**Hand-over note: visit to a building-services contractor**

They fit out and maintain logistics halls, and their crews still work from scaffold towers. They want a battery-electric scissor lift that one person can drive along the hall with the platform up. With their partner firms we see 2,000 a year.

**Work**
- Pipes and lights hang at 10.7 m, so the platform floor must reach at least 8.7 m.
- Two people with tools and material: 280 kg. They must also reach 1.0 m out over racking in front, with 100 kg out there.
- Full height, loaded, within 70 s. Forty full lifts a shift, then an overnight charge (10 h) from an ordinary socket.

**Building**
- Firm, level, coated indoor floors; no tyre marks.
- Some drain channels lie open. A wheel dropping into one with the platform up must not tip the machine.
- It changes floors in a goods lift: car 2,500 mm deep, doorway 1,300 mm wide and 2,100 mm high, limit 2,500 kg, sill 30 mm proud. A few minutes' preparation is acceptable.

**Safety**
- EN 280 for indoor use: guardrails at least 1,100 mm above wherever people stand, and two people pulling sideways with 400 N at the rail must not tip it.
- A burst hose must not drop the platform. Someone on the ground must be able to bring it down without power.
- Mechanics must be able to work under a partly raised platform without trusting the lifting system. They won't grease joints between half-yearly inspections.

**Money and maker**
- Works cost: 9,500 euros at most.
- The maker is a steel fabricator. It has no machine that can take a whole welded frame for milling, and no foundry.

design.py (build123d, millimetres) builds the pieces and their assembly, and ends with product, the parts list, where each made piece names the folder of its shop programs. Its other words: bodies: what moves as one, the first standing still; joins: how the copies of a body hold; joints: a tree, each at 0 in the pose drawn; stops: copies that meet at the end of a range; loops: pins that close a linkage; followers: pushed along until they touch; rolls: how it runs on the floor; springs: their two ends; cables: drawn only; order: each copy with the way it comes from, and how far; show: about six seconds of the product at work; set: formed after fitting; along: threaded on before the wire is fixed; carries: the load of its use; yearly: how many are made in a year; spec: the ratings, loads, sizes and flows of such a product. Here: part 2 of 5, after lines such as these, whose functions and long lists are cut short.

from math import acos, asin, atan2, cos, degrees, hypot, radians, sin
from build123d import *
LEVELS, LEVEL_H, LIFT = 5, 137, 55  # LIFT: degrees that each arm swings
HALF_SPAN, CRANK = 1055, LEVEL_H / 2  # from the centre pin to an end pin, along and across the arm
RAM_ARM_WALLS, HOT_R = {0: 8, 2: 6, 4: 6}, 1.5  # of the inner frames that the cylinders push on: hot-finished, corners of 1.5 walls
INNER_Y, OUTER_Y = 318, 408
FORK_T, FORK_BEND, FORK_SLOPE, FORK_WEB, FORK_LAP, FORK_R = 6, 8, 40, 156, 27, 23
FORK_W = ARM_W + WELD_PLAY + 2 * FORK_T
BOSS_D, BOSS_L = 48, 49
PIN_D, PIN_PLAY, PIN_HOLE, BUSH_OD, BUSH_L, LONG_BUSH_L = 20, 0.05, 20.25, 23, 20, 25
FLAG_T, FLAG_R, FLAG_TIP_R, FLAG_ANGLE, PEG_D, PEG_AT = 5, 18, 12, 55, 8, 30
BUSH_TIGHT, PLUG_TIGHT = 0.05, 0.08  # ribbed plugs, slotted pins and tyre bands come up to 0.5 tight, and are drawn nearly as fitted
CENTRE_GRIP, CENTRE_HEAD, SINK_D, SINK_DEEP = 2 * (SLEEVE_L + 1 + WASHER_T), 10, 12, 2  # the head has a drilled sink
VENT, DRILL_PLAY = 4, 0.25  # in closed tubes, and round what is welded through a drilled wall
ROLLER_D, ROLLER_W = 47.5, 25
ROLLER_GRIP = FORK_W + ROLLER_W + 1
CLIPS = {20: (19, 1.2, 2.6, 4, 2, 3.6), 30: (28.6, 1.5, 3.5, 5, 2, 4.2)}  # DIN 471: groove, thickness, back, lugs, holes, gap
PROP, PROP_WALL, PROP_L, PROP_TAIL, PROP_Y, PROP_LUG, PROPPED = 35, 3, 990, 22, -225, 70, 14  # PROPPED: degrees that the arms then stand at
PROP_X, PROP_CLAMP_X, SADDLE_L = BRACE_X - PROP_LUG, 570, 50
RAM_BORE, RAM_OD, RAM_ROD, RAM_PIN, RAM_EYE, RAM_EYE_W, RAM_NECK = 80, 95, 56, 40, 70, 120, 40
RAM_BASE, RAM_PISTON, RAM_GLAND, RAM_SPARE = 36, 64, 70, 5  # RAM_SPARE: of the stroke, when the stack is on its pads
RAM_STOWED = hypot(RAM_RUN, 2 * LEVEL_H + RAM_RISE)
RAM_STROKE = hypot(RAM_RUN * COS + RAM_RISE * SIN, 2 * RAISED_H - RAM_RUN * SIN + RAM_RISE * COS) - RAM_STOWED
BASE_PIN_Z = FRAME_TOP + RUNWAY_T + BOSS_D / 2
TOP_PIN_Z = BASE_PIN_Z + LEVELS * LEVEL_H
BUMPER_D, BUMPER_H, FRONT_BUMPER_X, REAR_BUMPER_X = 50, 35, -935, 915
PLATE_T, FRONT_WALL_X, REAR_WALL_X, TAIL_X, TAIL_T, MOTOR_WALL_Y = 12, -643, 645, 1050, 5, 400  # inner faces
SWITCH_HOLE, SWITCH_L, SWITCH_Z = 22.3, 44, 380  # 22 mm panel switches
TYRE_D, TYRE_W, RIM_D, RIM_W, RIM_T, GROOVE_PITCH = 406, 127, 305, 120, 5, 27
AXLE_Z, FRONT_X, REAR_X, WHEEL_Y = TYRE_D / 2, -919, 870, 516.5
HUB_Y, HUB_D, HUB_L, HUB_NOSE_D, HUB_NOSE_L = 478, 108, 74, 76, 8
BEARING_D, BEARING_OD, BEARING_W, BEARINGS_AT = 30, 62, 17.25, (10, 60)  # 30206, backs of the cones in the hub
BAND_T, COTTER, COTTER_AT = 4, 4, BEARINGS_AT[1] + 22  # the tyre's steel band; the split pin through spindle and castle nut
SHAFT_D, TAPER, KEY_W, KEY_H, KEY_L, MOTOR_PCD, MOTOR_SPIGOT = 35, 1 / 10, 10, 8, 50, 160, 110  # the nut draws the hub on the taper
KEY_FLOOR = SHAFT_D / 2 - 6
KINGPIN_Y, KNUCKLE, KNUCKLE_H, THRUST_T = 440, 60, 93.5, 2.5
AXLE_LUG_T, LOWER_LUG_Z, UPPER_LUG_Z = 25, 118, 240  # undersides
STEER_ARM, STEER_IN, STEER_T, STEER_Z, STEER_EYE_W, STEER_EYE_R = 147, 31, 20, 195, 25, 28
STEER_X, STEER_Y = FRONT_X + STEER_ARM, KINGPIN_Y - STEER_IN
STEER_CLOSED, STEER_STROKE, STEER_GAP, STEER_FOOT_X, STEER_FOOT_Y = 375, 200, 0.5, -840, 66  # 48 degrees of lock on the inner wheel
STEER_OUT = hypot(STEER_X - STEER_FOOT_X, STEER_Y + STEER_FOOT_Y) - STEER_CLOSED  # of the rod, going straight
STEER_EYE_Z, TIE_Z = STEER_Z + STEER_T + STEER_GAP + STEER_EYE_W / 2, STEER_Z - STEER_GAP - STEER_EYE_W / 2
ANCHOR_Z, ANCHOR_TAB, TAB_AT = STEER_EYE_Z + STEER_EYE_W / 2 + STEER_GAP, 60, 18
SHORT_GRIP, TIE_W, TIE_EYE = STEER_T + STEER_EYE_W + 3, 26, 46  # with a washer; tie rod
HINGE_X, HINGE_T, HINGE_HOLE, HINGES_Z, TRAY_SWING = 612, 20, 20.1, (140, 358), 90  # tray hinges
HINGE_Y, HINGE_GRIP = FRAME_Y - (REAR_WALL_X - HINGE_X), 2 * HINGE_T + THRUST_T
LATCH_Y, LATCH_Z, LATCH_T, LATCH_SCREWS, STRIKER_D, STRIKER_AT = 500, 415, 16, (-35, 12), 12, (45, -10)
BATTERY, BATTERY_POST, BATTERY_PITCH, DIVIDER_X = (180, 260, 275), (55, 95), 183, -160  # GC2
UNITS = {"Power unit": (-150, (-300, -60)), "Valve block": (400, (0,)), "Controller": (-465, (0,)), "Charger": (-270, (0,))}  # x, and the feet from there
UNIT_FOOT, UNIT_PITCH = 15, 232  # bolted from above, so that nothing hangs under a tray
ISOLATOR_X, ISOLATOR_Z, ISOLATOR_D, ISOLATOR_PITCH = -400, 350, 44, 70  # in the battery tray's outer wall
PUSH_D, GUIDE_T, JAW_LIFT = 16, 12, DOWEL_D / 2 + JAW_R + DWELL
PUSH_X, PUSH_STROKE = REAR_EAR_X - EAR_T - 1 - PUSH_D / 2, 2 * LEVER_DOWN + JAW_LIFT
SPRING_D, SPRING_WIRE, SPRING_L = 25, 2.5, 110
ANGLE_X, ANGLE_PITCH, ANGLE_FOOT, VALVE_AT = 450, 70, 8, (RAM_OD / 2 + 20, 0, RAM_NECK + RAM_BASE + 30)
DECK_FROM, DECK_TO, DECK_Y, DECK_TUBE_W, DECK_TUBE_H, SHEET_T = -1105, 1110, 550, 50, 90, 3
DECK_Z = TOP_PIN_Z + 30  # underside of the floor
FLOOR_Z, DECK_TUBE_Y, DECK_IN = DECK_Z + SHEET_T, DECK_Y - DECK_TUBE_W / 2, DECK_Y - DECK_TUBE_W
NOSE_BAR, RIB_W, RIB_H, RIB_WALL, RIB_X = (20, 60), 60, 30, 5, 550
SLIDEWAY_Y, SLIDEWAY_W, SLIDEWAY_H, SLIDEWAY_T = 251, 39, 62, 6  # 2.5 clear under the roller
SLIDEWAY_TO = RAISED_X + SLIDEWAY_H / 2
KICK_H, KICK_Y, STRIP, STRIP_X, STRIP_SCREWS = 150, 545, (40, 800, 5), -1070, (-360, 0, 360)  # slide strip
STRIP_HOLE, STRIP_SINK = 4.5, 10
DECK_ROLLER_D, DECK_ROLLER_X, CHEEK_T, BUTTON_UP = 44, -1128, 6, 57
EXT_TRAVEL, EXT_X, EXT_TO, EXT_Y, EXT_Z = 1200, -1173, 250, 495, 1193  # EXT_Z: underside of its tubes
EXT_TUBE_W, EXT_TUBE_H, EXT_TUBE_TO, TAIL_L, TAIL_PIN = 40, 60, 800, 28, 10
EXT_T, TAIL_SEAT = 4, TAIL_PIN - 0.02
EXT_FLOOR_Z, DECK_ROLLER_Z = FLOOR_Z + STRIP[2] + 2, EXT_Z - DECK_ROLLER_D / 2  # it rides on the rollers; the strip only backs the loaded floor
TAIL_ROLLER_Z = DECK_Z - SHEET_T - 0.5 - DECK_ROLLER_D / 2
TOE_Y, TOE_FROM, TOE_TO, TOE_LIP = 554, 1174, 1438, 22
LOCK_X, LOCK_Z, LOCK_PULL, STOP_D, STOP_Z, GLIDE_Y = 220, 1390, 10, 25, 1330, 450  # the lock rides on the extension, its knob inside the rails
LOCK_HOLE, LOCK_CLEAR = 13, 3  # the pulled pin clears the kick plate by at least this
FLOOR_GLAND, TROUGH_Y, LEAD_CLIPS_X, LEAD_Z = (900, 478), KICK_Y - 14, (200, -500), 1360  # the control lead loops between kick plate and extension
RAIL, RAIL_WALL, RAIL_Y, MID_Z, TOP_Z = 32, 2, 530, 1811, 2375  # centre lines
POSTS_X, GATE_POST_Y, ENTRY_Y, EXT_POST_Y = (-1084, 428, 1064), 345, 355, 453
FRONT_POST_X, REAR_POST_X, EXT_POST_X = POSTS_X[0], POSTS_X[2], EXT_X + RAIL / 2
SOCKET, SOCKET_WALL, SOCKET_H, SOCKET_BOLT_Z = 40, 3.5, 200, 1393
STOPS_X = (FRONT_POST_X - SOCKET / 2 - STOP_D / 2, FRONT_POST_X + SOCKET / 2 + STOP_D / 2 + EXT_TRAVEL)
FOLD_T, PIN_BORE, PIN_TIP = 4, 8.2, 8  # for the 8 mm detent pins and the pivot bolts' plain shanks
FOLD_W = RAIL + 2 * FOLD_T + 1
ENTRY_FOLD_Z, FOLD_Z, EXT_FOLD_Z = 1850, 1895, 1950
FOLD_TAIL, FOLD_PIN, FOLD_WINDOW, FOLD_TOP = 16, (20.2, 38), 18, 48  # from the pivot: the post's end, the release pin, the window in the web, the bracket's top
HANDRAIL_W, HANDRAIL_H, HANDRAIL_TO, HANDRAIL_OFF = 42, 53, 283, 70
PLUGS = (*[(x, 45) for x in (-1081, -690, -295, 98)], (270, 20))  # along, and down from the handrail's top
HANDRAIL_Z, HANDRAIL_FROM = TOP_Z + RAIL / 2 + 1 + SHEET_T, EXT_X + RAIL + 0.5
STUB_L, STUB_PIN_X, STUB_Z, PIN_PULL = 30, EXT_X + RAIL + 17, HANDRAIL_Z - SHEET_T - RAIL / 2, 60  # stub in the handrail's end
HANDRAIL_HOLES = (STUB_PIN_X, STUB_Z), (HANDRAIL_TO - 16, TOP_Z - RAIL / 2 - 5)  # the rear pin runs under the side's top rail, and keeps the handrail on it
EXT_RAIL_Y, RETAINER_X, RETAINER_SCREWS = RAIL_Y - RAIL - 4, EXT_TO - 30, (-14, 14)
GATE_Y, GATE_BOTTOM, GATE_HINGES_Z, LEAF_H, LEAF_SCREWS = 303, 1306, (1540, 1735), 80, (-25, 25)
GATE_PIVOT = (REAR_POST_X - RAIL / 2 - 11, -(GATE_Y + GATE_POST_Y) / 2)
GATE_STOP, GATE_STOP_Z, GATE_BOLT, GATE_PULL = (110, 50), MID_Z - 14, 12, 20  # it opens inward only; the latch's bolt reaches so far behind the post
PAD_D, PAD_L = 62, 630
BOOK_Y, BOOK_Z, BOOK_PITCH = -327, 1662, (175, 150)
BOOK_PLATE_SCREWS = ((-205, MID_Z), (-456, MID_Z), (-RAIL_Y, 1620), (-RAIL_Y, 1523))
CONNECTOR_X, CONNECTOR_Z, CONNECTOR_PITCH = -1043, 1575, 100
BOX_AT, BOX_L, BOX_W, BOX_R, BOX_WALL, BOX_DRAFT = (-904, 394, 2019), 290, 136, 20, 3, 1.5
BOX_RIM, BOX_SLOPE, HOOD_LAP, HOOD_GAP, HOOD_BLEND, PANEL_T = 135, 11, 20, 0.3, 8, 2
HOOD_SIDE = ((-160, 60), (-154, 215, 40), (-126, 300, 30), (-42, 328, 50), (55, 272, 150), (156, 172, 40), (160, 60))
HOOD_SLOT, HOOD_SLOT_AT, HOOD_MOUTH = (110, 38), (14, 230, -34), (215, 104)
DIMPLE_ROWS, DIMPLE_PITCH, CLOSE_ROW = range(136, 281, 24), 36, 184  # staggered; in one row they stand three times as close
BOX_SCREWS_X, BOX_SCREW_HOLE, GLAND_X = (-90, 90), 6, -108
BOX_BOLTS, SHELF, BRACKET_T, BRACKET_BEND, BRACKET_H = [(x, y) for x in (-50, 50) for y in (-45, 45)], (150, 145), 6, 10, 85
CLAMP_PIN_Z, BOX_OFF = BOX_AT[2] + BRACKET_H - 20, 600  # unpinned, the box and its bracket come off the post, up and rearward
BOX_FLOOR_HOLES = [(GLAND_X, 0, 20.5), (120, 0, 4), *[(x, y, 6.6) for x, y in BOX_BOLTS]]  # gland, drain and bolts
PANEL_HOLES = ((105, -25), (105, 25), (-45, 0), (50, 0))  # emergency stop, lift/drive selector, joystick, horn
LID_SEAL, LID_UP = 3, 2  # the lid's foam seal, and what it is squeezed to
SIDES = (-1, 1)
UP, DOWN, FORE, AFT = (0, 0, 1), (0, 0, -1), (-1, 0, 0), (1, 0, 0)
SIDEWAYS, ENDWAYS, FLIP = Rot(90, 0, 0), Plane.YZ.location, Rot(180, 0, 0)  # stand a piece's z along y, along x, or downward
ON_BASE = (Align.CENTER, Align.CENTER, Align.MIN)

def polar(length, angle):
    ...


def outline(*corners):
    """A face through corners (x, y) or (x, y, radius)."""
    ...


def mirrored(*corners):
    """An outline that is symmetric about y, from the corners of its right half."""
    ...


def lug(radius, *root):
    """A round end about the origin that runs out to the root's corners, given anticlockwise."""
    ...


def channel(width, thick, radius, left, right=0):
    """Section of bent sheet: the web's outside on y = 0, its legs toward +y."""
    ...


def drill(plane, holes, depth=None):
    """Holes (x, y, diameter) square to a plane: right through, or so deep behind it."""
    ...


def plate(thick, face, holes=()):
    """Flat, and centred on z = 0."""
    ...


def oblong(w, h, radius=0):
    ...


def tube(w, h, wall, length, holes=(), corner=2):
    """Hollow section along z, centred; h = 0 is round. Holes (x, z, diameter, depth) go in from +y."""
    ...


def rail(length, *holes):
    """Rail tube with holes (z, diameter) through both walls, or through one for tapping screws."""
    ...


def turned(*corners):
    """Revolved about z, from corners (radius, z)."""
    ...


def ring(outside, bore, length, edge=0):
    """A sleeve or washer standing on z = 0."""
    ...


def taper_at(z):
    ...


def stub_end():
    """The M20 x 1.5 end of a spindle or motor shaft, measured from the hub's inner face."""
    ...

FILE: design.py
def make_push_guide():
    return plate(GUIDE_T, outline((-21, -21, 10), (REAR_WALL_X - PUSH_X, -21), (REAR_WALL_X - PUSH_X, 21), (-21, 21, 10)), [(0, 0, PUSH_D + 0.5)])


def make_guard_spring():
    return ring(SPRING_D, SPRING_D - 2 * SPRING_WIRE, SPRING_L)

# ---------------------------------------------------------------- deck and extension
def make_deck_tube():
    return tube(DECK_TUBE_W, DECK_TUBE_H, SHEET_T, DECK_TO - DECK_FROM)


def make_nose_bar():
    return plate(2 * DECK_IN, oblong(*NOSE_BAR))


def make_deck_rib():
    return tube(RIB_W, RIB_H, RIB_WALL, 2 * DECK_IN, [(0, 0, VENT, 2 * RIB_WALL)], HOT_R)


def make_deck_end():
    return plate(FORK_T, mirrored((DECK_Y, DECK_Z - DECK_TUBE_H), (DECK_Y, DECK_Z)))


def make_slideway():
    return plate(SLIDEWAY_TO - DECK_FROM - NOSE_BAR[0], channel(SLIDEWAY_H, SLIDEWAY_T, FORK_BEND, SLIDEWAY_W, SLIDEWAY_W))


def make_deck_ear():
    back = DECK_TO - HALF_SPAN
    return plate(FORK_T, lug(FORK_R, (back, -35), (back, FORK_R)), [(0, 0, PIN_HOLE), (PEG_AT, 0, PEG_D + 0.5)])


def make_floor():
    rear = DECK_TO + FORK_T
    face = outline((DECK_FROM, -DECK_Y), (rear, -DECK_Y), (rear, DECK_Y), (DECK_FROM, DECK_Y))
    return plate(SHEET_T, face, [*[(STRIP_X, y, STRIP_HOLE) for y in STRIP_SCREWS], (*FLOOR_GLAND, 20.5)])


def make_slide_strip():
    with BuildPart() as strip:
        Box(*STRIP, align=ON_BASE)
        with Locations(*[(0, y, STRIP[2]) for y in STRIP_SCREWS]):
            CounterSinkHole(STRIP_HOLE / 2, STRIP_SINK / 2, counter_sink_angle=90)
    return strip.part


def make_socket():
    return tube(SOCKET, SOCKET, SOCKET_WALL, SOCKET_H, [(0, SOCKET_BOLT_Z - FLOOR_Z - SOCKET_H / 2, 9, SOCKET)])


def make_kick_plate():
    x0, x1, top = FRONT_POST_X + SOCKET / 2, REAR_POST_X - SOCKET / 2, FLOOR_Z + KICK_H
    return plate(SHEET_T, outline((x0, FLOOR_Z), (x1, FLOOR_Z), (x1, top), (x0, top)), [*[(LOCK_X - k * EXT_TRAVEL / 2, LOCK_Z, LOCK_HOLE) for k in range(3)], (754, 1341, 9), (892, 1389, 9)])


def make_rear_kick_plate():
    return plate(SHEET_T, oblong(RAIL_Y - GATE_POST_Y - SOCKET, KICK_H))


def make_cable_guard():
    return plate(SHEET_T, mirrored((100, 0), (100, 120, 15)), [*[(x, 55, 9) for x in (-75, -25, 25, 75)], (25, 102, 9), (75, 102, 9)])


def make_lanyard_anchor():
    return plate(FORK_T, outline((0, 0), (65, 0, 8), (55, 85, 25), (0, 85)), [(30, 55, 26)])


def make_roller_cheek():
    rear = DECK_FROM - DECK_ROLLER_X
    face = lug(20, (rear + 35, -16, 5), (rear + 35, 17, 5), (rear, 17, 4), (rear, BUTTON_UP + 14, 8), (-10, BUTTON_UP + 14, 12))
    return plate(CHEEK_T, face, [(0, 0, PIN_HOLE), (PEG_AT, 0, PEG_D + 0.5), (5, BUTTON_UP, 8)])


def make_deck_roller():
    return ring(DECK_ROLLER_D, PIN_HOLE, BOSS_L, 1)


def make_extension_tube():
    return tube(EXT_TUBE_W, EXT_TUBE_H, SHEET_T, EXT_TUBE_TO - EXT_X)


def make_tail_fork():
    """Holds the tail roller against the roof of the deck tube; y rearward from the extension tube's end, z up from its underside."""
    with BuildPart() as fork:
        extrude(channel(EXT_TUBE_W, SHEET_T, SHEET_T, TAIL_L + 14, TAIL_L + 14), amount=EXT_TUBE_H)
        drill(Plane.YZ, [(TAIL_L, TAIL_ROLLER_Z - EXT_Z, TAIL_SEAT)])
    return fork.part


def make_tail_roller():
    return ring(DECK_ROLLER_D, TAIL_PIN + 0.2, EXT_TUBE_W - 2 * SHEET_T - 1, 1)


def make_extension_deck():
    """x across, y up from its underside, z along the deck."""
    with BuildPart() as deck:
        with BuildSketch(Plane.XY.offset(EXT_X)):
            high = FLOOR_Z + KICK_H - EXT_FLOOR_Z
            add(channel(2 * EXT_Y, EXT_T, EXT_T, high, high))
        extrude(amount=EXT_TO - EXT_X)
        drill(Plane.ZY, [(x, STOP_Z - EXT_FLOOR_Z, 9) for x in STOPS_X])
        drill(Plane.ZY.offset(EXT_Y), [(LOCK_X, LOCK_Z - EXT_FLOOR_Z, 20.5)], EXT_T)  # the lock's, on the left only
        drill(Plane.ZY.offset(EXT_T - EXT_Y), [(x, LEAD_Z + 15 - EXT_FLOOR_Z, 6.6) for x in LEAD_CLIPS_X], EXT_T)
        drill(Plane.ZX, [(EXT_TO - 25, s * GLIDE_Y, 8) for s in SIDES])
    return deck.part


def make_toe_board():
    """x up from its middle, y rearward from its face, z across; the upper lip lies between the posts."""
    high = TOE_TO - TOE_FROM
    with BuildPart() as board:
        extrude(channel(high, SHEET_T, SHEET_T, TOE_LIP, TOE_LIP), amount=TOE_Y, both=True)
        with Locations(*[(high / 2, 0, s * TOE_Y) for s in SIDES]):
            Box(4 * SHEET_T, 3 * TOE_LIP, 2 * (TOE_Y - RAIL_Y + RAIL / 2 + 2), mode=Mode.SUBTRACT)
    return board.part


def make_travel_stop():
    return ring(STOP_D, 8, STOP_D, 1)


# ---------------------------------------------------------------- rails and gate
LOWER_POST = (FLOOR_Z, MID_Z - RAIL / 2)  # each post and rail, from end to end

UPPER_POST = (FOLD_Z - FOLD_TAIL, TOP_Z - RAIL / 2)
ENTRY_POST = (ENTRY_FOLD_Z - FOLD_TAIL, TOP_Z - RAIL / 2)
EXT_LOWER_POST = (EXT_Z + EXT_TUBE_H, MID_Z - RAIL / 2)
EXT_UPPER_POST = (EXT_FOLD_Z - FOLD_TAIL, TOP_Z - RAIL / 2)
GATE_STILE = (GATE_BOTTOM + RAIL / 2, MID_Z - RAIL / 2)
SIDE_RAIL = (FRONT_POST_X - FOLD_W / 2 - 4, REAR_POST_X + FOLD_W / 2 + 4)  # under both ears of each bracket, with a land for the weld
END_RAIL = (-RAIL_Y - RAIL / 2, RAIL_Y + RAIL / 2)
EXT_RAIL = (EXT_X + RAIL, EXT_TO)
STUB = (EXT_X + RAIL, EXT_X + RAIL + STUB_L)
SHORT_RAIL = (GATE_POST_Y - RAIL / 2, RAIL_Y - RAIL / 2)
PILOT = 4.4  # for 5.5 mm tapping screws
LEAF_HOLES = [(z + dz, PILOT) for z in GATE_HINGES_Z for dz in LEAF_SCREWS]


def mid(ends):
    return sum(ends) / 2


def rail_between(ends, *holes):
    return rail(ends[1] - ends[0], *[(at - mid(ends), d) for at, d in holes])


def make_lower_post():
    return rail_between(LOWER_POST, (SOCKET_BOLT_Z, 9))


def make_hinge_post():
    return rail_between(LOWER_POST, (SOCKET_BOLT_Z, 9), *LEAF_HOLES)


def make_upper_post():
    return rail_between(UPPER_POST, (FOLD_Z, PIN_BORE))


def make_entry_post():
    return rail_between(ENTRY_POST, (ENTRY_FOLD_Z, PIN_BORE))


def make_side_rail():
    return rail_between(SIDE_RAIL)


def make_short_rail():
    return rail_between(SHORT_RAIL)


def make_entry_bar():
    return rail(2 * (RAIL_Y - RAIL / 2 - 2))


def make_bar_rest():
    """Gusset on a rear post, under the end of the entry bar."""
    return plate(CHEEK_T, outline((0, 0), (0, -45), (6, -45), (45, -6), (45, 0)))


def make_corner_post():
    return rail_between(EXT_LOWER_POST, *[(z, PILOT) for _, z in BOOK_PLATE_SCREWS[2:]])


def make_front_post():
    return rail_between(EXT_UPPER_POST, (EXT_FOLD_Z, PIN_BORE))


def make_box_post():
    return rail_between(EXT_UPPER_POST, (EXT_FOLD_Z, PIN_BORE), (CLAMP_PIN_Z, 9))


def make_front_mid_rail():
    return rail_between(END_RAIL, *[(y, PILOT) for y, _ in BOOK_PLATE_SCREWS[:2]])


def make_front_top_rail():
    return rail_between(END_RAIL)


def make_extension_rail():
    return rail_between(EXT_RAIL, *[(RETAINER_X + x, PILOT) for x in RETAINER_SCREWS])


def make_retainer():
    return plate(SHEET_T, mirrored((25, -RAIL / 2, 4), (25, RAIL_Y - EXT_RAIL_Y + 10, 4)), [(x, 0, 6) for x in RETAINER_SCREWS])


def fold_bracket(pivot, lap):
    """Its ears stand on a mid rail, toward +y, and its web laps the rail's side. The post's pivot is its x axis; the post's tail swings out through the window."""
    foot, back, notch = MID_Z + RAIL / 2 - pivot, -RAIL / 2 - FOLD_T, FOLD_T - RAIL / 2
    with BuildPart() as bracket:
        with BuildSketch(Plane.XY.offset(foot)):
            with Locations((0, back)):
                add(channel(FOLD_W, FOLD_T, FOLD_T, 2 * RAIL, 2 * RAIL))
        extrude(amount=FOLD_TOP - foot)
        with BuildSketch(Plane.YZ):
            add(outline((back, foot), (RAIL / 2, foot), (FOLD_PIN[0] + 12, FOLD_TOP, 10), (back, FOLD_TOP),
                        (back, FOLD_WINDOW), (notch, FOLD_WINDOW), (notch, -FOLD_WINDOW), (back, -FOLD_WINDOW)))
        extrude(amount=RAIL, both=True, mode=Mode.INTERSECT)
        with Locations((0, back + FOLD_T / 2, foot - lap)):
            Box(FOLD_W - 4 * FOLD_T - 2, FOLD_T, lap, align=ON_BASE)
        drill(Plane.YZ, [(0, 0, PIN_BORE), (*FOLD_PIN, PIN_BORE)])
    return bracket.part


def make_fold_bracket():
    return fold_bracket(FOLD_Z, 12)


def make_entry_bracket():
    return fold_bracket(ENTRY_FOLD_Z, 12)


def make_tall_bracket():
    return fold_bracket(EXT_FOLD_Z, 3.5)  # ends above the book plate


def make_handrail():
    """Slides over the main top rail; y down from its top, z along the deck."""
    with BuildPart() as handrail:
        extrude(channel(HANDRAIL_W, SHEET_T, SHEET_T, HANDRAIL_H, HANDRAIL_H), amount=HANDRAIL_TO - HANDRAIL_FROM)
        drill(Plane.ZY, [*[(x - HANDRAIL_FROM, HANDRAIL_Z - z, PIN_BORE) for x, z in HANDRAIL_HOLES], *[(x - HANDRAIL_FROM, down, 6) for x, down in PLUGS]])
    return handrail.part


def make_rail_stub():
    return rail_between(STUB, (STUB_PIN_X, 9))


def make_gate_stile():
    return rail_between(GATE_STILE, *LEAF_HOLES)


def make_gate_rail():
    return rail(2 * GATE_Y + RAIL)


def make_gate_kick_plate():
    return plate(SHEET_T, oblong(2 * GATE_Y + RAIL - 12, KICK_H - 10, 5))


def make_gate_stop():
    return plate(CHEEK_T, oblong(*GATE_STOP, 8))


def make_book_plate():
    y0, y1, y2 = -190, -477, -RAIL_Y - 12
    face = outline((y0, 1474, 8), (y0, MID_Z + 12, 8), (y1, MID_Z + 12, 8), (y1, 1634, 8), (y2, 1634, 8), (y2, 1509, 8), (y1, 1509, 8), (y1, 1474, 8))
    box = [(BOOK_Y + a * BOOK_PITCH[0] / 2, BOOK_Z + b * BOOK_PITCH[1] / 2, 6) for a in SIDES for b in SIDES]
    return plate(SHEET_T, face, [*box, *[(y, z, 6) for y, z in BOOK_PLATE_SCREWS]])


def make_connector_plate():
    face = mirrored((33, FLOOR_Z + KICK_H - 60 - CONNECTOR_Z + 45, 5), (33, CONNECTOR_PITCH / 2 + 20, 8))
    return plate(SHEET_T, face, [(0, s * CONNECTOR_PITCH / 2, 6.6) for s in SIDES])


# ---------------------------------------------------------------- control box
RIM = Plane(Pos(0, 0, BOX_RIM) * Rot(0, BOX_SLOPE, 0))
FLARE = sin(radians(BOX_DRAFT)) / cos(radians(BOX_DRAFT))
BOX_SCREWS = [(x, BOX_RIM - x * sin(radians(BOX_SLOPE)) / cos(radians(BOX_SLOPE)) - HOOD_LAP / 2) for x in BOX_SCREWS_X]
PANEL_W = BOX_W - 2 * BOX_WALL + 2 * (BOX_RIM - 55) * FLARE
HOOD_OUT = (BOX_RIM + 30) * FLARE + HOOD_GAP + BOX_WALL  # beyond the base's foot, at the highest point of the rim


def base_body(inset):
    """The base's outside, or with an inset its inside."""
    with BuildPart() as body:
        with BuildSketch(Plane.XY.offset(inset)):
            RectangleRounded(BOX_L - 2 * inset, BOX_W - 2 * inset, BOX_R - inset)
        extrude(amount=2 * BOX_RIM, taper=-BOX_DRAFT)
        fillet(body.edges().group_by(Axis.Z)[0], 6 - inset)
        for x, z in BOX_SCREWS:  # pads toward the panel and the hood, so that each screw clamps solid plastic
            with BuildSketch(Plane.XY.offset(z - 9 if inset == 0 else inset)) as pads:
                if inset:
                    with Locations(*[(x, s * (PANEL_W / 2 + 5 - (z - 24) * FLARE / 3)) for s in SIDES]):
                        Rectangle(16, 10)
                else:
                    with Locations((x, 0)):
                        Rectangle(16, 2 * (hood_side(z + 20) - BOX_WALL))
            extrude(pads.sketch, amount=2 * BOX_RIM, taper=BOX_DRAFT / (3 if inset else -3), mode=Mode.SUBTRACT if inset else Mode.ADD)
        split(bisect_by=RIM, keep=Keep.BOTTOM)
    return body.part


def make_control_base():
    with BuildPart() as base:
        add(base_body(0))
        add(base_body(BOX_WALL), mode=Mode.SUBTRACT)
        drill(Plane.XY, BOX_FLOOR_HOLES)
        drill(Plane.XZ, [(x, z, BOX_SCREW_HOLE) for x, z in BOX_SCREWS])
    return base.part


def hood_body(inset):
    grow = HOOD_OUT + (BOX_RIM + 30 - 60) * FLARE - inset
    with BuildPart() as body:
        with BuildSketch(Plane.XY.offset(60)):
            RectangleRounded(BOX_L + 2 * grow, BOX_W + 2 * grow, BOX_R + grow)
        extrude(amount=300, taper=BOX_DRAFT)
        with BuildSketch(Plane.XZ):
            add(outline(*HOOD_SIDE))
            if inset:
                offset(amount=-inset)
        extrude(amount=BOX_W, both=True, mode=Mode.INTERSECT)
        split(bisect_by=RIM.offset(-HOOD_LAP), keep=Keep.TOP)
        roof = [face for face in body.faces() if abs(face.normal_at().Y) < 0.001 and face.normal_at().Z > 0.05]
        fillet([edge for face in roof for edge in face.edges() if abs((edge % 0.5).Y) < 0.9], HOOD_BLEND - inset)
    return body.part


def hood_side(z):
    """Half the hood's width at a height."""
    return BOX_W / 2 + HOOD_OUT + (BOX_RIM + 30 - z) * FLARE


def hood_mouth():
    with BuildPart() as mouth:
        with BuildSketch(Plane.XY.offset(BOX_RIM + 10)):
            with Locations((HOOD_MOUTH[0] / 2 - 40, 0)):
                RectangleRounded(*HOOD_MOUTH, 15)
        extrude(amount=200, taper=-BOX_DRAFT)
    return mouth.part


def make_control_hood():
    slot = Pos(*HOOD_SLOT_AT[:2]) * Rot(0, 0, HOOD_SLOT_AT[2])
    spots = [(x, z) for k, z in enumerate(DIMPLE_ROWS) for x in range(-108 + DIMPLE_PITCH // 2 * (k % 2), 109, DIMPLE_PITCH // (3 if z == CLOSE_ROW else 1))
             if RIM.to_local_coords(Vector(x, 0, z)).Z > 0]
    side, near_slot = outline(*HOOD_SIDE).face(), slot * oblong(HOOD_SLOT[0] + 16, HOOD_SLOT[1] + 16).face()
    spots = [(x, z) for x, z in spots if side.is_inside((x + 16, z + 22)) and not near_slot.is_inside((x, z))]
    with BuildPart() as hood:
        add(hood_body(0))
        add(hood_body(BOX_WALL), mode=Mode.SUBTRACT)
        add(hood_mouth(), mode=Mode.SUBTRACT)
        with BuildSketch(Plane.XZ):
            with Locations(slot):
                SlotOverall(*HOOD_SLOT)
        extrude(amount=BOX_W, both=True, mode=Mode.SUBTRACT)
        drill(Plane.XZ, [(x, z, BOX_SCREW_HOLE) for x, z in BOX_SCREWS])
        with Locations(*[Pos(x, s * hood_side(z), z) * SIDEWAYS for x, z in spots for s in SIDES]):
            Cylinder(2.5, 1.2, mode=Mode.SUBTRACT)  # dimples
    return hood.part


def make_control_panel():
    """A steel channel under the lid, its face on z = 0; the hood's screws bite into its flanges, and so hold the lid on its seal."""
    with BuildPart() as panel:
        with BuildSketch(Plane((0, 0, 0), (0, 1, 0), (-1, 0, 0))):
            add(channel(PANEL_W, PANEL_T, PANEL_T, 24, 24))
        extrude(amount=BOX_L / 2 - BOX_R, both=True)
        drill(Plane.XY, [(x, y, SWITCH_HOLE) for x, y in PANEL_HOLES])
        drill(Plane.XZ, [(p.X, p.Z - LID_UP, PILOT) for p in (RIM.to_local_coords(Vector(x, 0, z)) for x, z in BOX_SCREWS)])
    return panel.part


def rim_outline(inset):
    """Of the base's sloping rim, in its plane."""
    ends = [(s, (BOX_RIM - s * BOX_L / 2 * sin(radians(BOX_SLOPE))) * FLARE - inset) for s in SIDES]
    return outline(*[(s * (BOX_L / 2 + grow) / cos(radians(BOX_SLOPE)), w * s * (BOX_W / 2 + grow), BOX_R + grow) for s, grow in ends for w in SIDES])


def make_control_lid():
    """Covers the whole rim; water runs off its low end, between base and hood."""
    return plate(PANEL_T, rim_outline(HOOD_GAP), [(x, y, SWITCH_HOLE) for x, y in PANEL_HOLES])


def make_lid_seal():
    return plate(LID_SEAL, rim_outline(HOOD_GAP) - rim_outline(HOOD_GAP + LID_SEAL))


def make_control_bracket():
    """An angle from the clamp to under the control box, in the box's coordinates."""
    back, front = EXT_POST_Y + FOLD_W / 2 + BRACKET_T - BOX_AT[1], EXT_POST_X - RAIL / 2 + 2 - BOX_AT[0]
    with BuildPart() as bracket:
        with BuildSketch(Plane((SHELF[0] / 2, back - SHELF[1] / 2, -BRACKET_T), (0, -1, 0), FORE)):
            add(channel(SHELF[1], BRACKET_T, BRACKET_BEND, BRACKET_H))
        extrude(amount=SHELF[0] / 2 - front)
        with Locations((front, back, -BRACKET_T)):
            Box(2 * (-SHELF[0] / 2 - front), 3 * SHELF[1], 2 * (BRACKET_T + BRACKET_BEND), mode=Mode.SUBTRACT)
        drill(Plane.XY, [(x, y, 6.6) for x, y in BOX_BOLTS])
        drill(Plane.XZ, [(EXT_POST_X - BOX_AT[0], CLAMP_PIN_Z - BOX_AT[2], 12)])
    return bracket.part


def make_box_clamp():
    """Straddles the post from behind; the pin is on its x axis, its ears toward +y."""
    with BuildPart() as clamp:
        with BuildSketch(Plane.XY.offset(20 - BRACKET_H)):
            with Locations((0, -RAIL / 2 - FOLD_T)):
                add(channel(FOLD_W, FOLD_T, FOLD_T, RAIL + FOLD_T, RAIL + FOLD_T))
        extrude(amount=BRACKET_H)
        drill(Plane.YZ, [(0, 0, PIN_BORE)])
    return clamp.part


# ---------------------------------------------------------------- bought parts
HEX = {4: (7, 0, 5), 6: (10, 4, 6.9), 8: (13, 5.3, 9.2), 12: (18, 7.5, 0), 20: (30, 0, 24), 22: (30, 0, 0)}  # across flats, head, lock nut


def hexagon(flats, high):
    with BuildPart() as part:
        with BuildSketch():
            RegularPolygon(flats / 2, 6, major_radius=False)
        extrude(amount=high)
    return part.part


def make_bolt(d, length):
    with BuildPart() as bolt:
        add(hexagon(*HEX[d][:2]))
        Cylinder(d / 2, length, rotation=(180, 0, 0), align=ON_BASE)
    return bolt.part


def make_nut(d, high=0):
    """A lock nut, or with a height a plain one."""
    flats, _, lock = HEX[d]
    with BuildPart() as nut:
        add(hexagon(flats, high or 0.75 * lock))
        Cylinder(0.45 * flats, high or lock, align=ON_BASE)
        drill(Plane.XY, [(0, 0, d)])
    return nut.part


def make_castle_nut():
    with BuildPart() as nut:
        add(hexagon(HEX[20][0], 16))
        Cylinder(14, 22, align=ON_BASE)
        with Locations(*[Pos(0, 0, 16) * Rot(0, 0, a) for a in (0, 60, 120)]):
            Box(30, COTTER + 0.5, 6, align=ON_BASE, mode=Mode.SUBTRACT)
        drill(Plane.XY, [(0, 0, 20)])
    return nut.part


def make_split_pin():
    """Along x through the castle nut's crown, its legs bent apart."""
    with BuildPart() as cotter:
        with BuildSketch():
            Rectangle(32, 2.8)
            with Locations((17.5, 0)):
                Circle(3.5)
                Circle(1.8, mode=Mode.SUBTRACT)
            with Locations(*[Pos(-15.3, s * 0.7) * Rot(0, 0, -60 * s) for s in SIDES]):
                Rectangle(11, 1.4, align=(Align.MAX, Align.CENTER))
        extrude(amount=1.3, both=True)
    return cotter.part


def make_tapping_screw(length):
    with BuildPart() as screw:
        add(turned((0, -length), (0.5, -length), (2.75, 4.4 - length), (2.75, 0), (5.2, 0), (5.2, 2.6), (3.4, 4.5), (0, 4.5)))
        with Locations((0, 0, 4.5)):
            for size in ((5, 1), (1, 5)):
                Box(*size, 4, mode=Mode.SUBTRACT)
    return screw.part


def make_dowel(d, length):
    return turned((0, 0), (0.4 * d, 0), (d / 2, d / 10), (d / 2, length - d / 10), (0.4 * d, length), (0, length))


def make_sunk_screw():
    return turned((0, -16), (2, -16), (2, -2.48), (4.48, 0), (0, 0))


def make_circlip(d):
    """As it sits in its groove, on z = 0."""
    floor, thick, back, lugs, hole, gap = CLIPS[d]
    inner, across = floor / 2, gap / 2 + hole
    with BuildPart() as clip:
        with BuildSketch() as face:
            with Locations((0, 0.2 * back)):
                Circle(inner + 0.8 * back)
            with Locations(*[(s * across, -0.6 * inner) for s in SIDES]):
                Rectangle(2 * hole, inner + lugs, align=(Align.CENTER, Align.MAX))
            Circle(inner + lugs, mode=Mode.INTERSECT)
            Circle(inner, mode=Mode.SUBTRACT)
            Rectangle(gap, inner + 2 * lugs, align=(Align.CENTER, Align.MAX), mode=Mode.SUBTRACT)
            fillet(face.vertices(), 0.15 * back)
        extrude(amount=thick)
        drill(Plane.XY, [(s * across, -((inner + lugs - hole) ** 2 - across ** 2) ** 0.5, hole) for s in SIDES])
    return clip.part


def make_release_pin(grip):
    """Detent pin with its pull ring."""
    tip = -grip - PIN_TIP  # the sprung ball in its tip, which holds it behind the far wall, is left out
    with BuildPart() as part:
        add(turned((0, tip), (3, tip), (4, tip + 1), (4, 0), (6, 0), (6, 3), (4, 3), (4, 11), (0, 11)))
        with Locations((0, 0, 19)):
            Torus(11.5, 1, rotation=(90, 0, 0))
    return part.part


def make_lock_body():
    """Index plunger; its thread points to -z."""
    with BuildPart() as body:
        add(hexagon(24, 8))
        Cylinder(10, KICK_Y - EXT_Y - LOCK_CLEAR, rotation=(180, 0, 0), align=ON_BASE)
        drill(Plane.XY, [(0, 0, 10.05)])
    return body.part


def make_lock_pin():
    tip = EXT_Y - KICK_Y + LOCK_CLEAR - LOCK_PULL
    return turned((0, tip), (4, tip), (5, tip + 1), (5, 8), (8, 8), (8, 18), (12.5, 22), (12.5, 30, 4), (0, 30))


def make_button(stem, grip, head, high):
    """Push-in glide or buffer: its bevelled head on z = 0, a barb behind the sheet."""
    r = stem / 2
    return turned((0, -grip - 3), (r - 1, -grip - 3), (r + 0.4, -grip), (r, -grip), (r, 0), (head / 2, 0), (head / 2, high - 1.2), (head / 2 - 2.5, high), (0, high))


def make_tube_plug():
    with BuildPart() as plug:
        extrude(oblong(RAIL, RAIL, 2 * RAIL_WALL), amount=3)
        extrude(oblong(RAIL - 2 * RAIL_WALL + PLUG_TIGHT, RAIL - 2 * RAIL_WALL + PLUG_TIGHT, RAIL_WALL), amount=-12)
    return plug.part


def make_bumper():
    return turned((0, -10), (5, -10), (5, 0), (BUMPER_D / 2, 0), (BUMPER_D / 2, BUMPER_H, 3), (0, BUMPER_H))


def make_tyre():
    """Solid rubber, 16 x 5 x 12, vulcanised on its steel band."""
    r, w, rim = TYRE_D / 2, TYRE_W / 2, RIM_D / 2
    wall = [(rim + BAND_T, RIM_W / 2), (rim + 7, RIM_W / 2), (rim + 11, w - 7), (rim + 19, w - 7), (rim + 26, w), (r - 10, w), (r, w - 10)]
    tread = [(r - deep, k * GROOVE_PITCH + z) for k in (1, 0, -1) for deep, z in ((0, 4.5), (7, 2.5), (7, -2.5), (0, -4.5))]
    return turned(*wall, *tread, *[(x, -z) for x, z in reversed(wall)])


def make_bearing_cup():
    return turned((23.5, BEARING_W), (27, 3.25), (BEARING_OD / 2, 3.25), (BEARING_OD / 2, BEARING_W))


def make_bearing_cone():
    return turned((BEARING_D / 2, 0), (22, 0), (22, 2), (27.2, 2), (23.75, 16), (BEARING_D / 2, 16))


def make_bush(outside, bore, length):
    return ring(outside + BUSH_TIGHT, bore, length)


def make_hub_cap():
    r = BEARING_OD / 2 + 0.25
    return turned((r - 3, -8), (r, -8), (r, 0), (r + 3, 0), (r + 3, 2), (r, 2), (r, 8), (22, 22), (0, 22), (0, 19), (20.5, 19), (r - 3, 7))


def make_motor():
    """Brake motor; z outward from the hub's inner face."""
    face = MOTOR_WALL_Y - HUB_Y
    with BuildPart() as motor:
        add(turned((0, face - 230), (55, face - 230), (55, face - 45), (93, face - 45), (93, face), (MOTOR_SPIGOT / 2, face),
                   (MOTOR_SPIGOT / 2, -8, 6), (20.05, -8), (20.05, -40), (25, -40), (25, -50), (0, -50)))
        drill(Plane.XY.offset(face), [(*polar(MOTOR_PCD / 2, a), 12) for a in range(45, 360, 90)], 28)
    return motor.part

def make_motor_shaft():
    end = BEARINGS_AT[1] - 1
    with BuildPart() as shaft:
        add(turned((0, -49.9), (24.9, -49.9), (24.9, -40.1), (20, -40.1), (20, -4), (taper_at(-4), -4), (taper_at(end), end), *stub_end()))
        add(make_key(), mode=Mode.SUBTRACT)
    return shaft.part


def make_key():
    with BuildPart() as key:
        with BuildSketch(Plane.YZ.offset(KEY_FLOOR)):
            with Locations((0, KEY_L / 2 + 4)):
                SlotOverall(KEY_L, KEY_W, rotation=90)
        extrude(amount=KEY_H)
    return key.part


def cylinder_eye(d, width, bore, neck):
    """An eye about y, its neck toward +z; its dry bush is drawn in one with it."""
    with BuildPart() as eye:
        Cylinder(d / 2, width, rotation=(90, 0, 0))
        Box(0.7 * d, width, neck, align=ON_BASE)
        drill(Plane.XZ, [(0, 0, bore + 0.1)])
    return eye.part


def make_ram_barrel():
    """Along z from its pin, with the holding valve under it; the piston meets the gland when the deck is up."""
    floor = RAM_NECK + RAM_BASE
    gland = floor + RAM_SPARE + RAM_PISTON + RAM_STROKE
    with BuildPart() as barrel:
        add(turned((0, RAM_NECK), (RAM_OD / 2, RAM_NECK), (RAM_OD / 2, gland + RAM_GLAND), (RAM_ROD / 2 + 0.05, gland + RAM_GLAND), (RAM_ROD / 2 + 0.05, gland),
                   (RAM_BORE / 2, gland), (RAM_BORE / 2, floor), (0, floor)))
        add(cylinder_eye(RAM_EYE, RAM_EYE_W, RAM_PIN, RAM_NECK))
        with Locations(VALVE_AT):
            Box(50, 60, 80)
        drill(Plane.ZX.offset(30), [(VALVE_AT[2], VALVE_AT[0], 14)], 14)  # the pressure sensor's port
    return barrel.part


def make_sensor(d, thread, flats):
    """Its hexagon seats on z = 0, its thread points to -z."""
    with BuildPart() as sensor:
        add(turned((0, -thread), (d / 2, -thread), (d / 2, 0), (0.45 * flats, 0), (0.45 * flats, 28), (5, 32), (0, 32)))
        add(hexagon(flats, 8))
    return sensor.part


def make_angle_sensor():
    with BuildPart() as sensor:
        extrude(oblong(ANGLE_PITCH + 16, 40, 8), amount=ANGLE_FOOT)
        extrude(oblong(ANGLE_PITCH - 24, 40, 4), amount=18)
        drill(Plane.XY, [(s * ANGLE_PITCH / 2, 0, 6.6) for s in SIDES])
    return sensor.part


def make_ram_rod():
    piston = RAM_NECK + RAM_BASE + RAM_SPARE
    with BuildPart() as rod:
        add(turned((0, piston), (RAM_BORE / 2 - 0.05, piston), (RAM_BORE / 2 - 0.05, piston + RAM_PISTON), (RAM_ROD / 2, piston + RAM_PISTON),
                   (RAM_ROD / 2, RAM_STOWED - RAM_NECK), (0, RAM_STOWED - RAM_NECK)))
        with Locations(Pos(0, 0, RAM_STOWED) * Rot(0, 180, 0)):
            add(cylinder_eye(RAM_EYE, RAM_EYE_W, RAM_PIN, RAM_NECK))
    return rod.part


def make_steering_barrel():
    floor, mouth = 42, STEER_CLOSED - 36
    gland = floor + 32 + STEER_STROKE
    with BuildPart() as barrel:
        add(turned((0, 30), (25, 30), (25, mouth), (12.55, mouth), (12.55, gland), (20, gland), (20, floor), (0, floor)))
        add(cylinder_eye(40, STEER_EYE_W, PIN_D, 30))
        with Locations(*[(28.5, 0, z) for z in (floor + 4, gland)]):
            Cylinder(10.5, 13, rotation=(0, 90, 0))  # ports
    return barrel.part


def make_steering_rod():
    piston, eye = 42 + STEER_OUT, STEER_CLOSED + STEER_OUT
    with BuildPart() as rod:
        add(turned((0, piston), (19.95, piston), (19.95, piston + 32), (12.5, piston + 32), (12.5, eye - 24), (0, eye - 24)))
        with Locations(Pos(0, 0, eye) * Rot(0, 180, 0)):
            add(cylinder_eye(40, STEER_EYE_W, PIN_D, 24))
    return rod.part


def make_latch_case(side):
    """x outward from the hook's pivot, y up, z forward from the tray's end."""
    with BuildPart() as case:
        extrude(outline((STRIKER_D / 2 - STRIKER_AT[0], -50), (26, -50, 5), (26, 24, 5), (STRIKER_D / 2 - STRIKER_AT[0], 24)), amount=LATCH_T)
        drill(Plane.XY, [(10, z, 8) for z in LATCH_SCREWS])
        with Locations((0, -4, 0)):
            add(turned((0, 2), (5.1, 2), (5.1, 6.1), (3.1, 6.1), (3.1, LATCH_T), (0, LATCH_T)), mode=Mode.SUBTRACT)
    return case.part if side < 0 else mirror(case.part, Plane.YZ)


def make_latch_hook(side):
    x, y = -STRIKER_AT[0], STRIKER_AT[1] + STRIKER_D / 2
    tooth = x - STRIKER_D / 2 - 0.3
    with BuildPart() as hook:
        with BuildSketch(Plane.XY.offset(LATCH_T + 0.5)):
            add(outline((14, 10, 10), (tooth - 20, 10, 3), (tooth - 20, y + 4), (tooth - 2, y - 10), (tooth, y - 10), (tooth, y), (-12, y, 5), (0, -86, 6), (16, -86, 6)))
        extrude(amount=7)
        with Locations((0, -4, 0)):
            add(turned((0, 2.1), (5, 2.1), (5, 6), (3, 6), (3, LATCH_T + 1), (0, LATCH_T + 1)))
        with Locations((8, -76, LATCH_T + 18)):
            Sphere(12.5)
    return hook.part if side < 0 else mirror(hook.part, Plane.YZ)


def make_battery():
    with BuildPart() as battery:
        extrude(oblong(*BATTERY[:2], 8), amount=BATTERY[2] - 25)
        with Locations(*[(s * BATTERY_POST[0], s * BATTERY_POST[1], BATTERY[2] - 25) for s in SIDES]):
            Cylinder(8, 25, align=ON_BASE)  # posts
        with Locations(*[(0, y, BATTERY[2] - 25) for y in (-70, 0, 70)]):
            Cylinder(16, 12, align=ON_BASE)  # filler caps
    return battery.part


def make_fuse():
    """Clamps on a battery's post, whose top is at z = 0; the cable's stud is toward -y."""
    with BuildPart() as fuse:
        with Locations((0, -22, -10)):
            Box(28, 72, 20)
        with Locations((0, -44, 0)):
            Cylinder(4, 12, align=ON_BASE)
        drill(Plane.XY, [(0, 0, 16)])
    return fuse.part


def make_unit(name, *blocks):
    """A bought unit of blocks (x, length, width, height) on its feet."""
    feet = UNITS[name][1]
    with BuildPart() as unit:
        for x, length, width, high in (*blocks, *[(x, 30, UNIT_PITCH + 24, UNIT_FOOT) for x in feet]):
            with Locations((x, 0, 0)):
                Box(length, width, high, align=ON_BASE)
        if name == "Power unit":
            with Locations((-260, 0, 100)):
                Cylinder(70, 220, rotation=(0, 90, 0))  # motor
            with Locations((220, 0, 250)):
                Cylinder(22, 25, align=ON_BASE)  # filler and breather
        drill(Plane.XY, [(x, s * UNIT_PITCH / 2, 9) for x in feet for s in SIDES])
    return unit.part


def make_isolator():
    """Its flange on z = 0, its body and two studs toward -z."""
    with BuildPart() as isolator:
        extrude(oblong(ISOLATOR_PITCH + 20, 60, 10), amount=ANGLE_FOOT)
        add(turned((0, -40), (ISOLATOR_D / 2, -40), (ISOLATOR_D / 2, 16), (0, 16)))
        Box(12, 56, 36, align=ON_BASE)  # handle
        with Locations(*[(s * 13, 0, -58) for s in SIDES]):
            Cylinder(5, 18, align=ON_BASE)
        drill(Plane.XY, [(s * ISOLATOR_PITCH / 2, 0, 6.6) for s in SIDES])
    return isolator.part


def make_switch(kind):
    """22 mm panel switch; its threaded body, with the contacts, points to -z."""
    with BuildPart() as head:
        add(turned((0, -SWITCH_L), (11, -SWITCH_L), (11, 0), (15, 0), (15, 11), (9, 11), (9, 20), (0, 20)))
        with Locations((0, 0, 20)):
            if kind in ("stop", "beacon"):
                high = {"stop": 19, "beacon": 45}[kind]
                add(turned((0, 0), (20, 0), (20, high, 9), (0, high)))
            elif kind != "button":
                Box(*{"key": (2.5, 22, 22), "lever": (8, 28, 10)}[kind], align=ON_BASE)
    return head.part


def make_lowering_body():
    return turned((0, -SWITCH_L), (11, -SWITCH_L), (11, 0), (15, 0), (15, 11), (4.05, 11), (4.05, 4 - SWITCH_L), (0, 4 - SWITCH_L))


def make_lowering_handle():
    with BuildPart() as handle:
        add(turned((0, 4.1 - SWITCH_L), (4, 4.1 - SWITCH_L), (4, 45), (0, 45)))
        with Locations((0, 0, 45)):
            Cylinder(8, 70, rotation=(90, 0, 0))
    return handle.part


def make_lead_clip():
    """P-clip on z = 0, its screw at the origin and the lead along y."""
    with BuildPart() as clip:
        with BuildSketch(Plane.XZ):
            with Locations((-15, 9)):
                Circle(9)
            with Locations((-4, 1)):
                Rectangle(22, 2)
            with Locations((-15, 9)):
                Circle(6, mode=Mode.SUBTRACT)
        extrude(amount=7.5, both=True)
        drill(Plane.XY, [(0, 0, 6.4)])
    return clip.part


def make_joystick_base():
    with BuildPart() as base:
        add(turned((0, -SWITCH_L), (11, -SWITCH_L), (11, 0), (34, 0), (34, 8), (22, 32), (0, 32)))
        with Locations((0, 0, 8)):
            Box(50, 14.4, 30, align=ON_BASE, mode=Mode.SUBTRACT)
        drill(Plane.XZ, [(0, 20, 8.1)])
    return base.part


def make_joystick():
    with BuildPart() as stick:
        add(turned((0, 14), (7, 14), (7, 45), (17, 52), (15, 90), (20, 125, 8), (0, 125)))
        with Locations((0, 0, 20)):
            Cylinder(4, 40, rotation=(90, 0, 0))
        with Locations((-17, 0, 95)):
            Box(10, 14, 36)  # trigger
    return stick.part


def make_gland():
    with BuildPart() as gland:
        add(turned((6, -12), (10, -12), (10, 0), (12, 0), (12, 30, 4), (6, 30)))
        add(hexagon(27, 8))
        drill(Plane.XY, [(0, 0, 12)])
    return gland.part


def make_grommet(hole):
    r, t = hole / 2, PLATE_T / 2
    return turned((r - 4, -t - 3, 2), (r + 5, -t - 3), (r + 5, -t), (r, -t), (r, t), (r + 5, t), (r + 5, t + 3), (r - 4, t + 3, 2))


def make_connector():
    """16-pole connector; z away from its plate."""
    with BuildPart() as connector:
        Box(60, CONNECTOR_PITCH + 30, 45, align=ON_BASE)
        with Locations((62, 0, 3)):
            Box(70, 85, 40, align=ON_BASE)
        with Locations((140, 0, 23)):
            Cone(18, 9, 100, rotation=(0, 90, 0))
        drill(Plane.XY.offset(14), [(0, s * CONNECTOR_PITCH / 2, 6) for s in SIDES], 14)
    return connector.part


def make_book_box():
    with BuildPart() as box:
        with BuildSketch():
            with Locations((0, -50)):
                RectangleRounded(265, 340, 15)
        extrude(amount=50)
        with BuildSketch(Plane.XY.offset(14)):
            with Locations((0, -50)):
                RectangleRounded(257, 332, 11)
        extrude(amount=33, mode=Mode.SUBTRACT)
        drill(Plane.XY.offset(14), [(a * BOOK_PITCH[0] / 2, b * BOOK_PITCH[1] / 2, PILOT) for a in SIDES for b in SIDES], 14)
    return box.part


def make_hinge_leaf(side):
    """About the spring hinge's pin: side -1 is the post's leaf, with the pin; +1 the gate's."""
    out, screw = REAR_POST_X - RAIL / 2 - GATE_PIVOT[0], (GATE_POST_Y - GATE_Y) / 2
    with BuildPart() as leaf:
        with Locations((out - 1.5, side * 22, 0)):
            Box(3, 28, LEAF_H)
        for z, high in ((0, 39.6),) if side > 0 else ((-30, 20), (30, 20)):
            with BuildSketch(Plane.XY.offset(z)):
                Circle(7.5)
                add(outline((0, side * 3), (out, side * 8), (out, side * 12), (out - 3, side * 12), (0, side * 7)))
            extrude(amount=high / 2, both=True)
        Cylinder(4 + 0.05 * side, LEAF_H, mode=Mode.SUBTRACT if side > 0 else Mode.ADD)
        drill(Plane.YZ, [(side * screw, z, 6) for z in LEAF_SCREWS])
    return leaf.part


def make_gate_latch():
    """On the gate's rear face: x toward the post, y up."""
    with BuildPart() as case:
        Box(RAIL, 70, SHEET_T, align=ON_BASE)
        with Locations((RAIL / 2 - 36, 0, 0)):
            Box(72, 20, 24, align=ON_BASE)
        with Locations((0, 0, 12)):
            Box(2 * (30 + GATE_PULL), 12.2, 20.2, mode=Mode.SUBTRACT)
        with Locations((-22 - GATE_PULL / 2, 10, 12)):
            Box(GATE_PULL + 8.2, 10, 8.2, mode=Mode.SUBTRACT)
        drill(Plane.XY, [(0, z, 6) for z in LEAF_SCREWS])
    return case.part


def make_gate_bolt():
    """Its bevel, 35 degrees to the gate's swing, rides over the post."""
    tip = GATE_POST_Y - GATE_Y - RAIL / 2 + GATE_BOLT
    with BuildPart() as bolt:
        with BuildSketch(Plane.XZ):
            add(outline((-30, 2), (tip, 2), (tip, 3), (tip - 13.5, 22), (-30, 22)))
        extrude(amount=6, both=True)
        with Locations((-22, 20, 12)):
            Cylinder(4, 30, rotation=(90, 0, 0))
        with Locations((-22, 38, 12)):
            Sphere(10)
    return bolt.part


def make_pad():
    """Foam tube, slit along its length."""
    with BuildPart() as pad:
        Cylinder(PAD_D / 2, PAD_L)
        extrude(oblong(RAIL, RAIL, 2 * RAIL_WALL), amount=PAD_L, both=True, mode=Mode.SUBTRACT)
        Box(1, PAD_D, PAD_L, align=(Align.CENTER, Align.MIN, Align.CENTER), mode=Mode.SUBTRACT)
    return pad.part


# ---------------------------------------------------------------- where the copies go; of a pair, the left comes first
def X(d):
    return d, 0, 0


def Y(d):
    return 0, d, 0


def Z(d):
    return 0, 0, d


def aim(x, y, z, way, across=None):
    """Puts a piece's origin there, its z along the way."""
    return Plane(origin=(x, y, z), x_dir=across, z_dir=way).location


def slant(angle, length=1):
    """A direction in the side view, from +x toward +z."""
    x, z = polar(length, angle)
    return x, 0, z


def level_z(k):
    return BASE_PIN_Z + CRANK + k * LEVEL_H


def nose_way(k, y):
    """+1 where the arms of level k at this width have their noses at the rear."""
    return 1 if (k % 2 == 0) == (y == OUTER_Y) else -1


def frame(k, y, side=0):
    return Pos(0, side * y, level_z(k)) * Rot(0, 0, 90 - 90 * nose_way(k, y))


def standing(x, y, ends, turn=0):
    return Pos(x, y, mid(ends)) * Rot(0, 0, turn)


def copies(piece, places):
    return [place * piece for place in places]


ARM_KEYS = [(k, y, s) for k in range(LEVELS) for y in (INNER_Y, OUTER_Y) for s in SIDES]
ARMS = [frame(*key) for key in ARM_KEYS]
ARM_KINDS = ["Arm" if y == OUTER_Y or k % 2 else {0: "Base arm", 2: "Middle arm", 4: "Top arm"}[k] for k, y, _ in ARM_KEYS]
ARM_TUBES = {kind: [arm * Rot(0, 90, 0) for arm, its in zip(ARMS, ARM_KINDS) if its == kind] for kind in ARM_KINDS}
ARM_NAMES = [f"{kind}-{ARM_KINDS[:i].count(kind)}" for i, kind in enumerate(ARM_KINDS, 1)]
PADDED = [(i, w) for i, (k, _, _) in enumerate(ARM_KEYS) if k % 2 for w in SIDES]  # on top at the fork, underneath at the nose
FORKED = [key for key in ARM_KEYS if key[:2] != (0, OUTER_Y)]  # the lowest outer forks carry the rollers
BOSSES = [*[arm * Pos(HALF_SPAN, 0, CRANK) * SIDEWAYS for arm in ARMS], *[Pos(HALF_SPAN, s * INNER_Y, BASE_PIN_Z) * SIDEWAYS for s in SIDES]]
SLEEVES = [aim(0, s * (INNER_Y + OUTER_Y) / 2, level_z(k), Y(s if y == OUTER_Y else -s)) * Pos(0, 0, 1) for k, y, s in ARM_KEYS]
CENTRES = [aim(0, s * ((INNER_Y + OUTER_Y + CENTRE_GRIP) / 2), level_z(k), Y(s), UP) for k in range(LEVELS) for s in SIDES]
FLAG_PINS = [  # x, y and z of the flag's seat, its side and its angle
    *[(-w * HALF_SPAN, s * (y + FORK_W / 2), level_z(k) - CRANK, s, 90 - w * (90 - FLAG_ANGLE)) for k, y, s in FORKED for w in [nose_way(k, y)]],
    *[(HALF_SPAN, s * (OUTER_Y - FORK_W / 2), TOP_PIN_Z, -s, 0) for s in SIDES],
    *[(DECK_ROLLER_X, s * (DECK_Y + CHEEK_T), DECK_ROLLER_Z, s, 0) for s in SIDES]]
FLAGS = [aim(x, y, z, Y(s), slant(a)) for x, y, z, s, a in FLAG_PINS]
BASE_PINS = [aim(-HALF_SPAN, s * (OUTER_Y - FORK_W / 2 + ROLLER_GRIP), BASE_PIN_Z, Y(s), AFT) for s in SIDES]
DECK_PINS = [aim(-HALF_SPAN, s * (INNER_Y + BOSS_L / 2), TOP_PIN_Z, Y(s), AFT) for s in SIDES]
KINGPINS = [aim(FRONT_X, s * KINGPIN_Y, UPPER_LUG_Z + AXLE_LUG_T, UP, FORE) for s in SIDES]
LONG_PIN = Pos(STEER_X, -STEER_Y, STEER_EYE_Z + STEER_EYE_W / 2)
SHORT_PINS = [Pos(STEER_X, STEER_Y, STEER_Z + STEER_T), Pos(STEER_FOOT_X, STEER_FOOT_Y, ANCHOR_Z + STEER_T), aim(PROP_X, PROP_Y + SHORT_GRIP / 2, level_z(1), Y(1), AFT)]
HINGE_PINS = [aim(HINGE_X, s * HINGE_Y, z + HINGE_GRIP, UP, Y(s)) for s in SIDES for z in HINGES_Z]
ROLLERS = [*[at * Pos(0, 0, -ROLLER_W - 0.5) for at in BASE_PINS], *[at * Pos(0, 0, -BOSS_L - 3 - ROLLER_W) for at in DECK_PINS]]
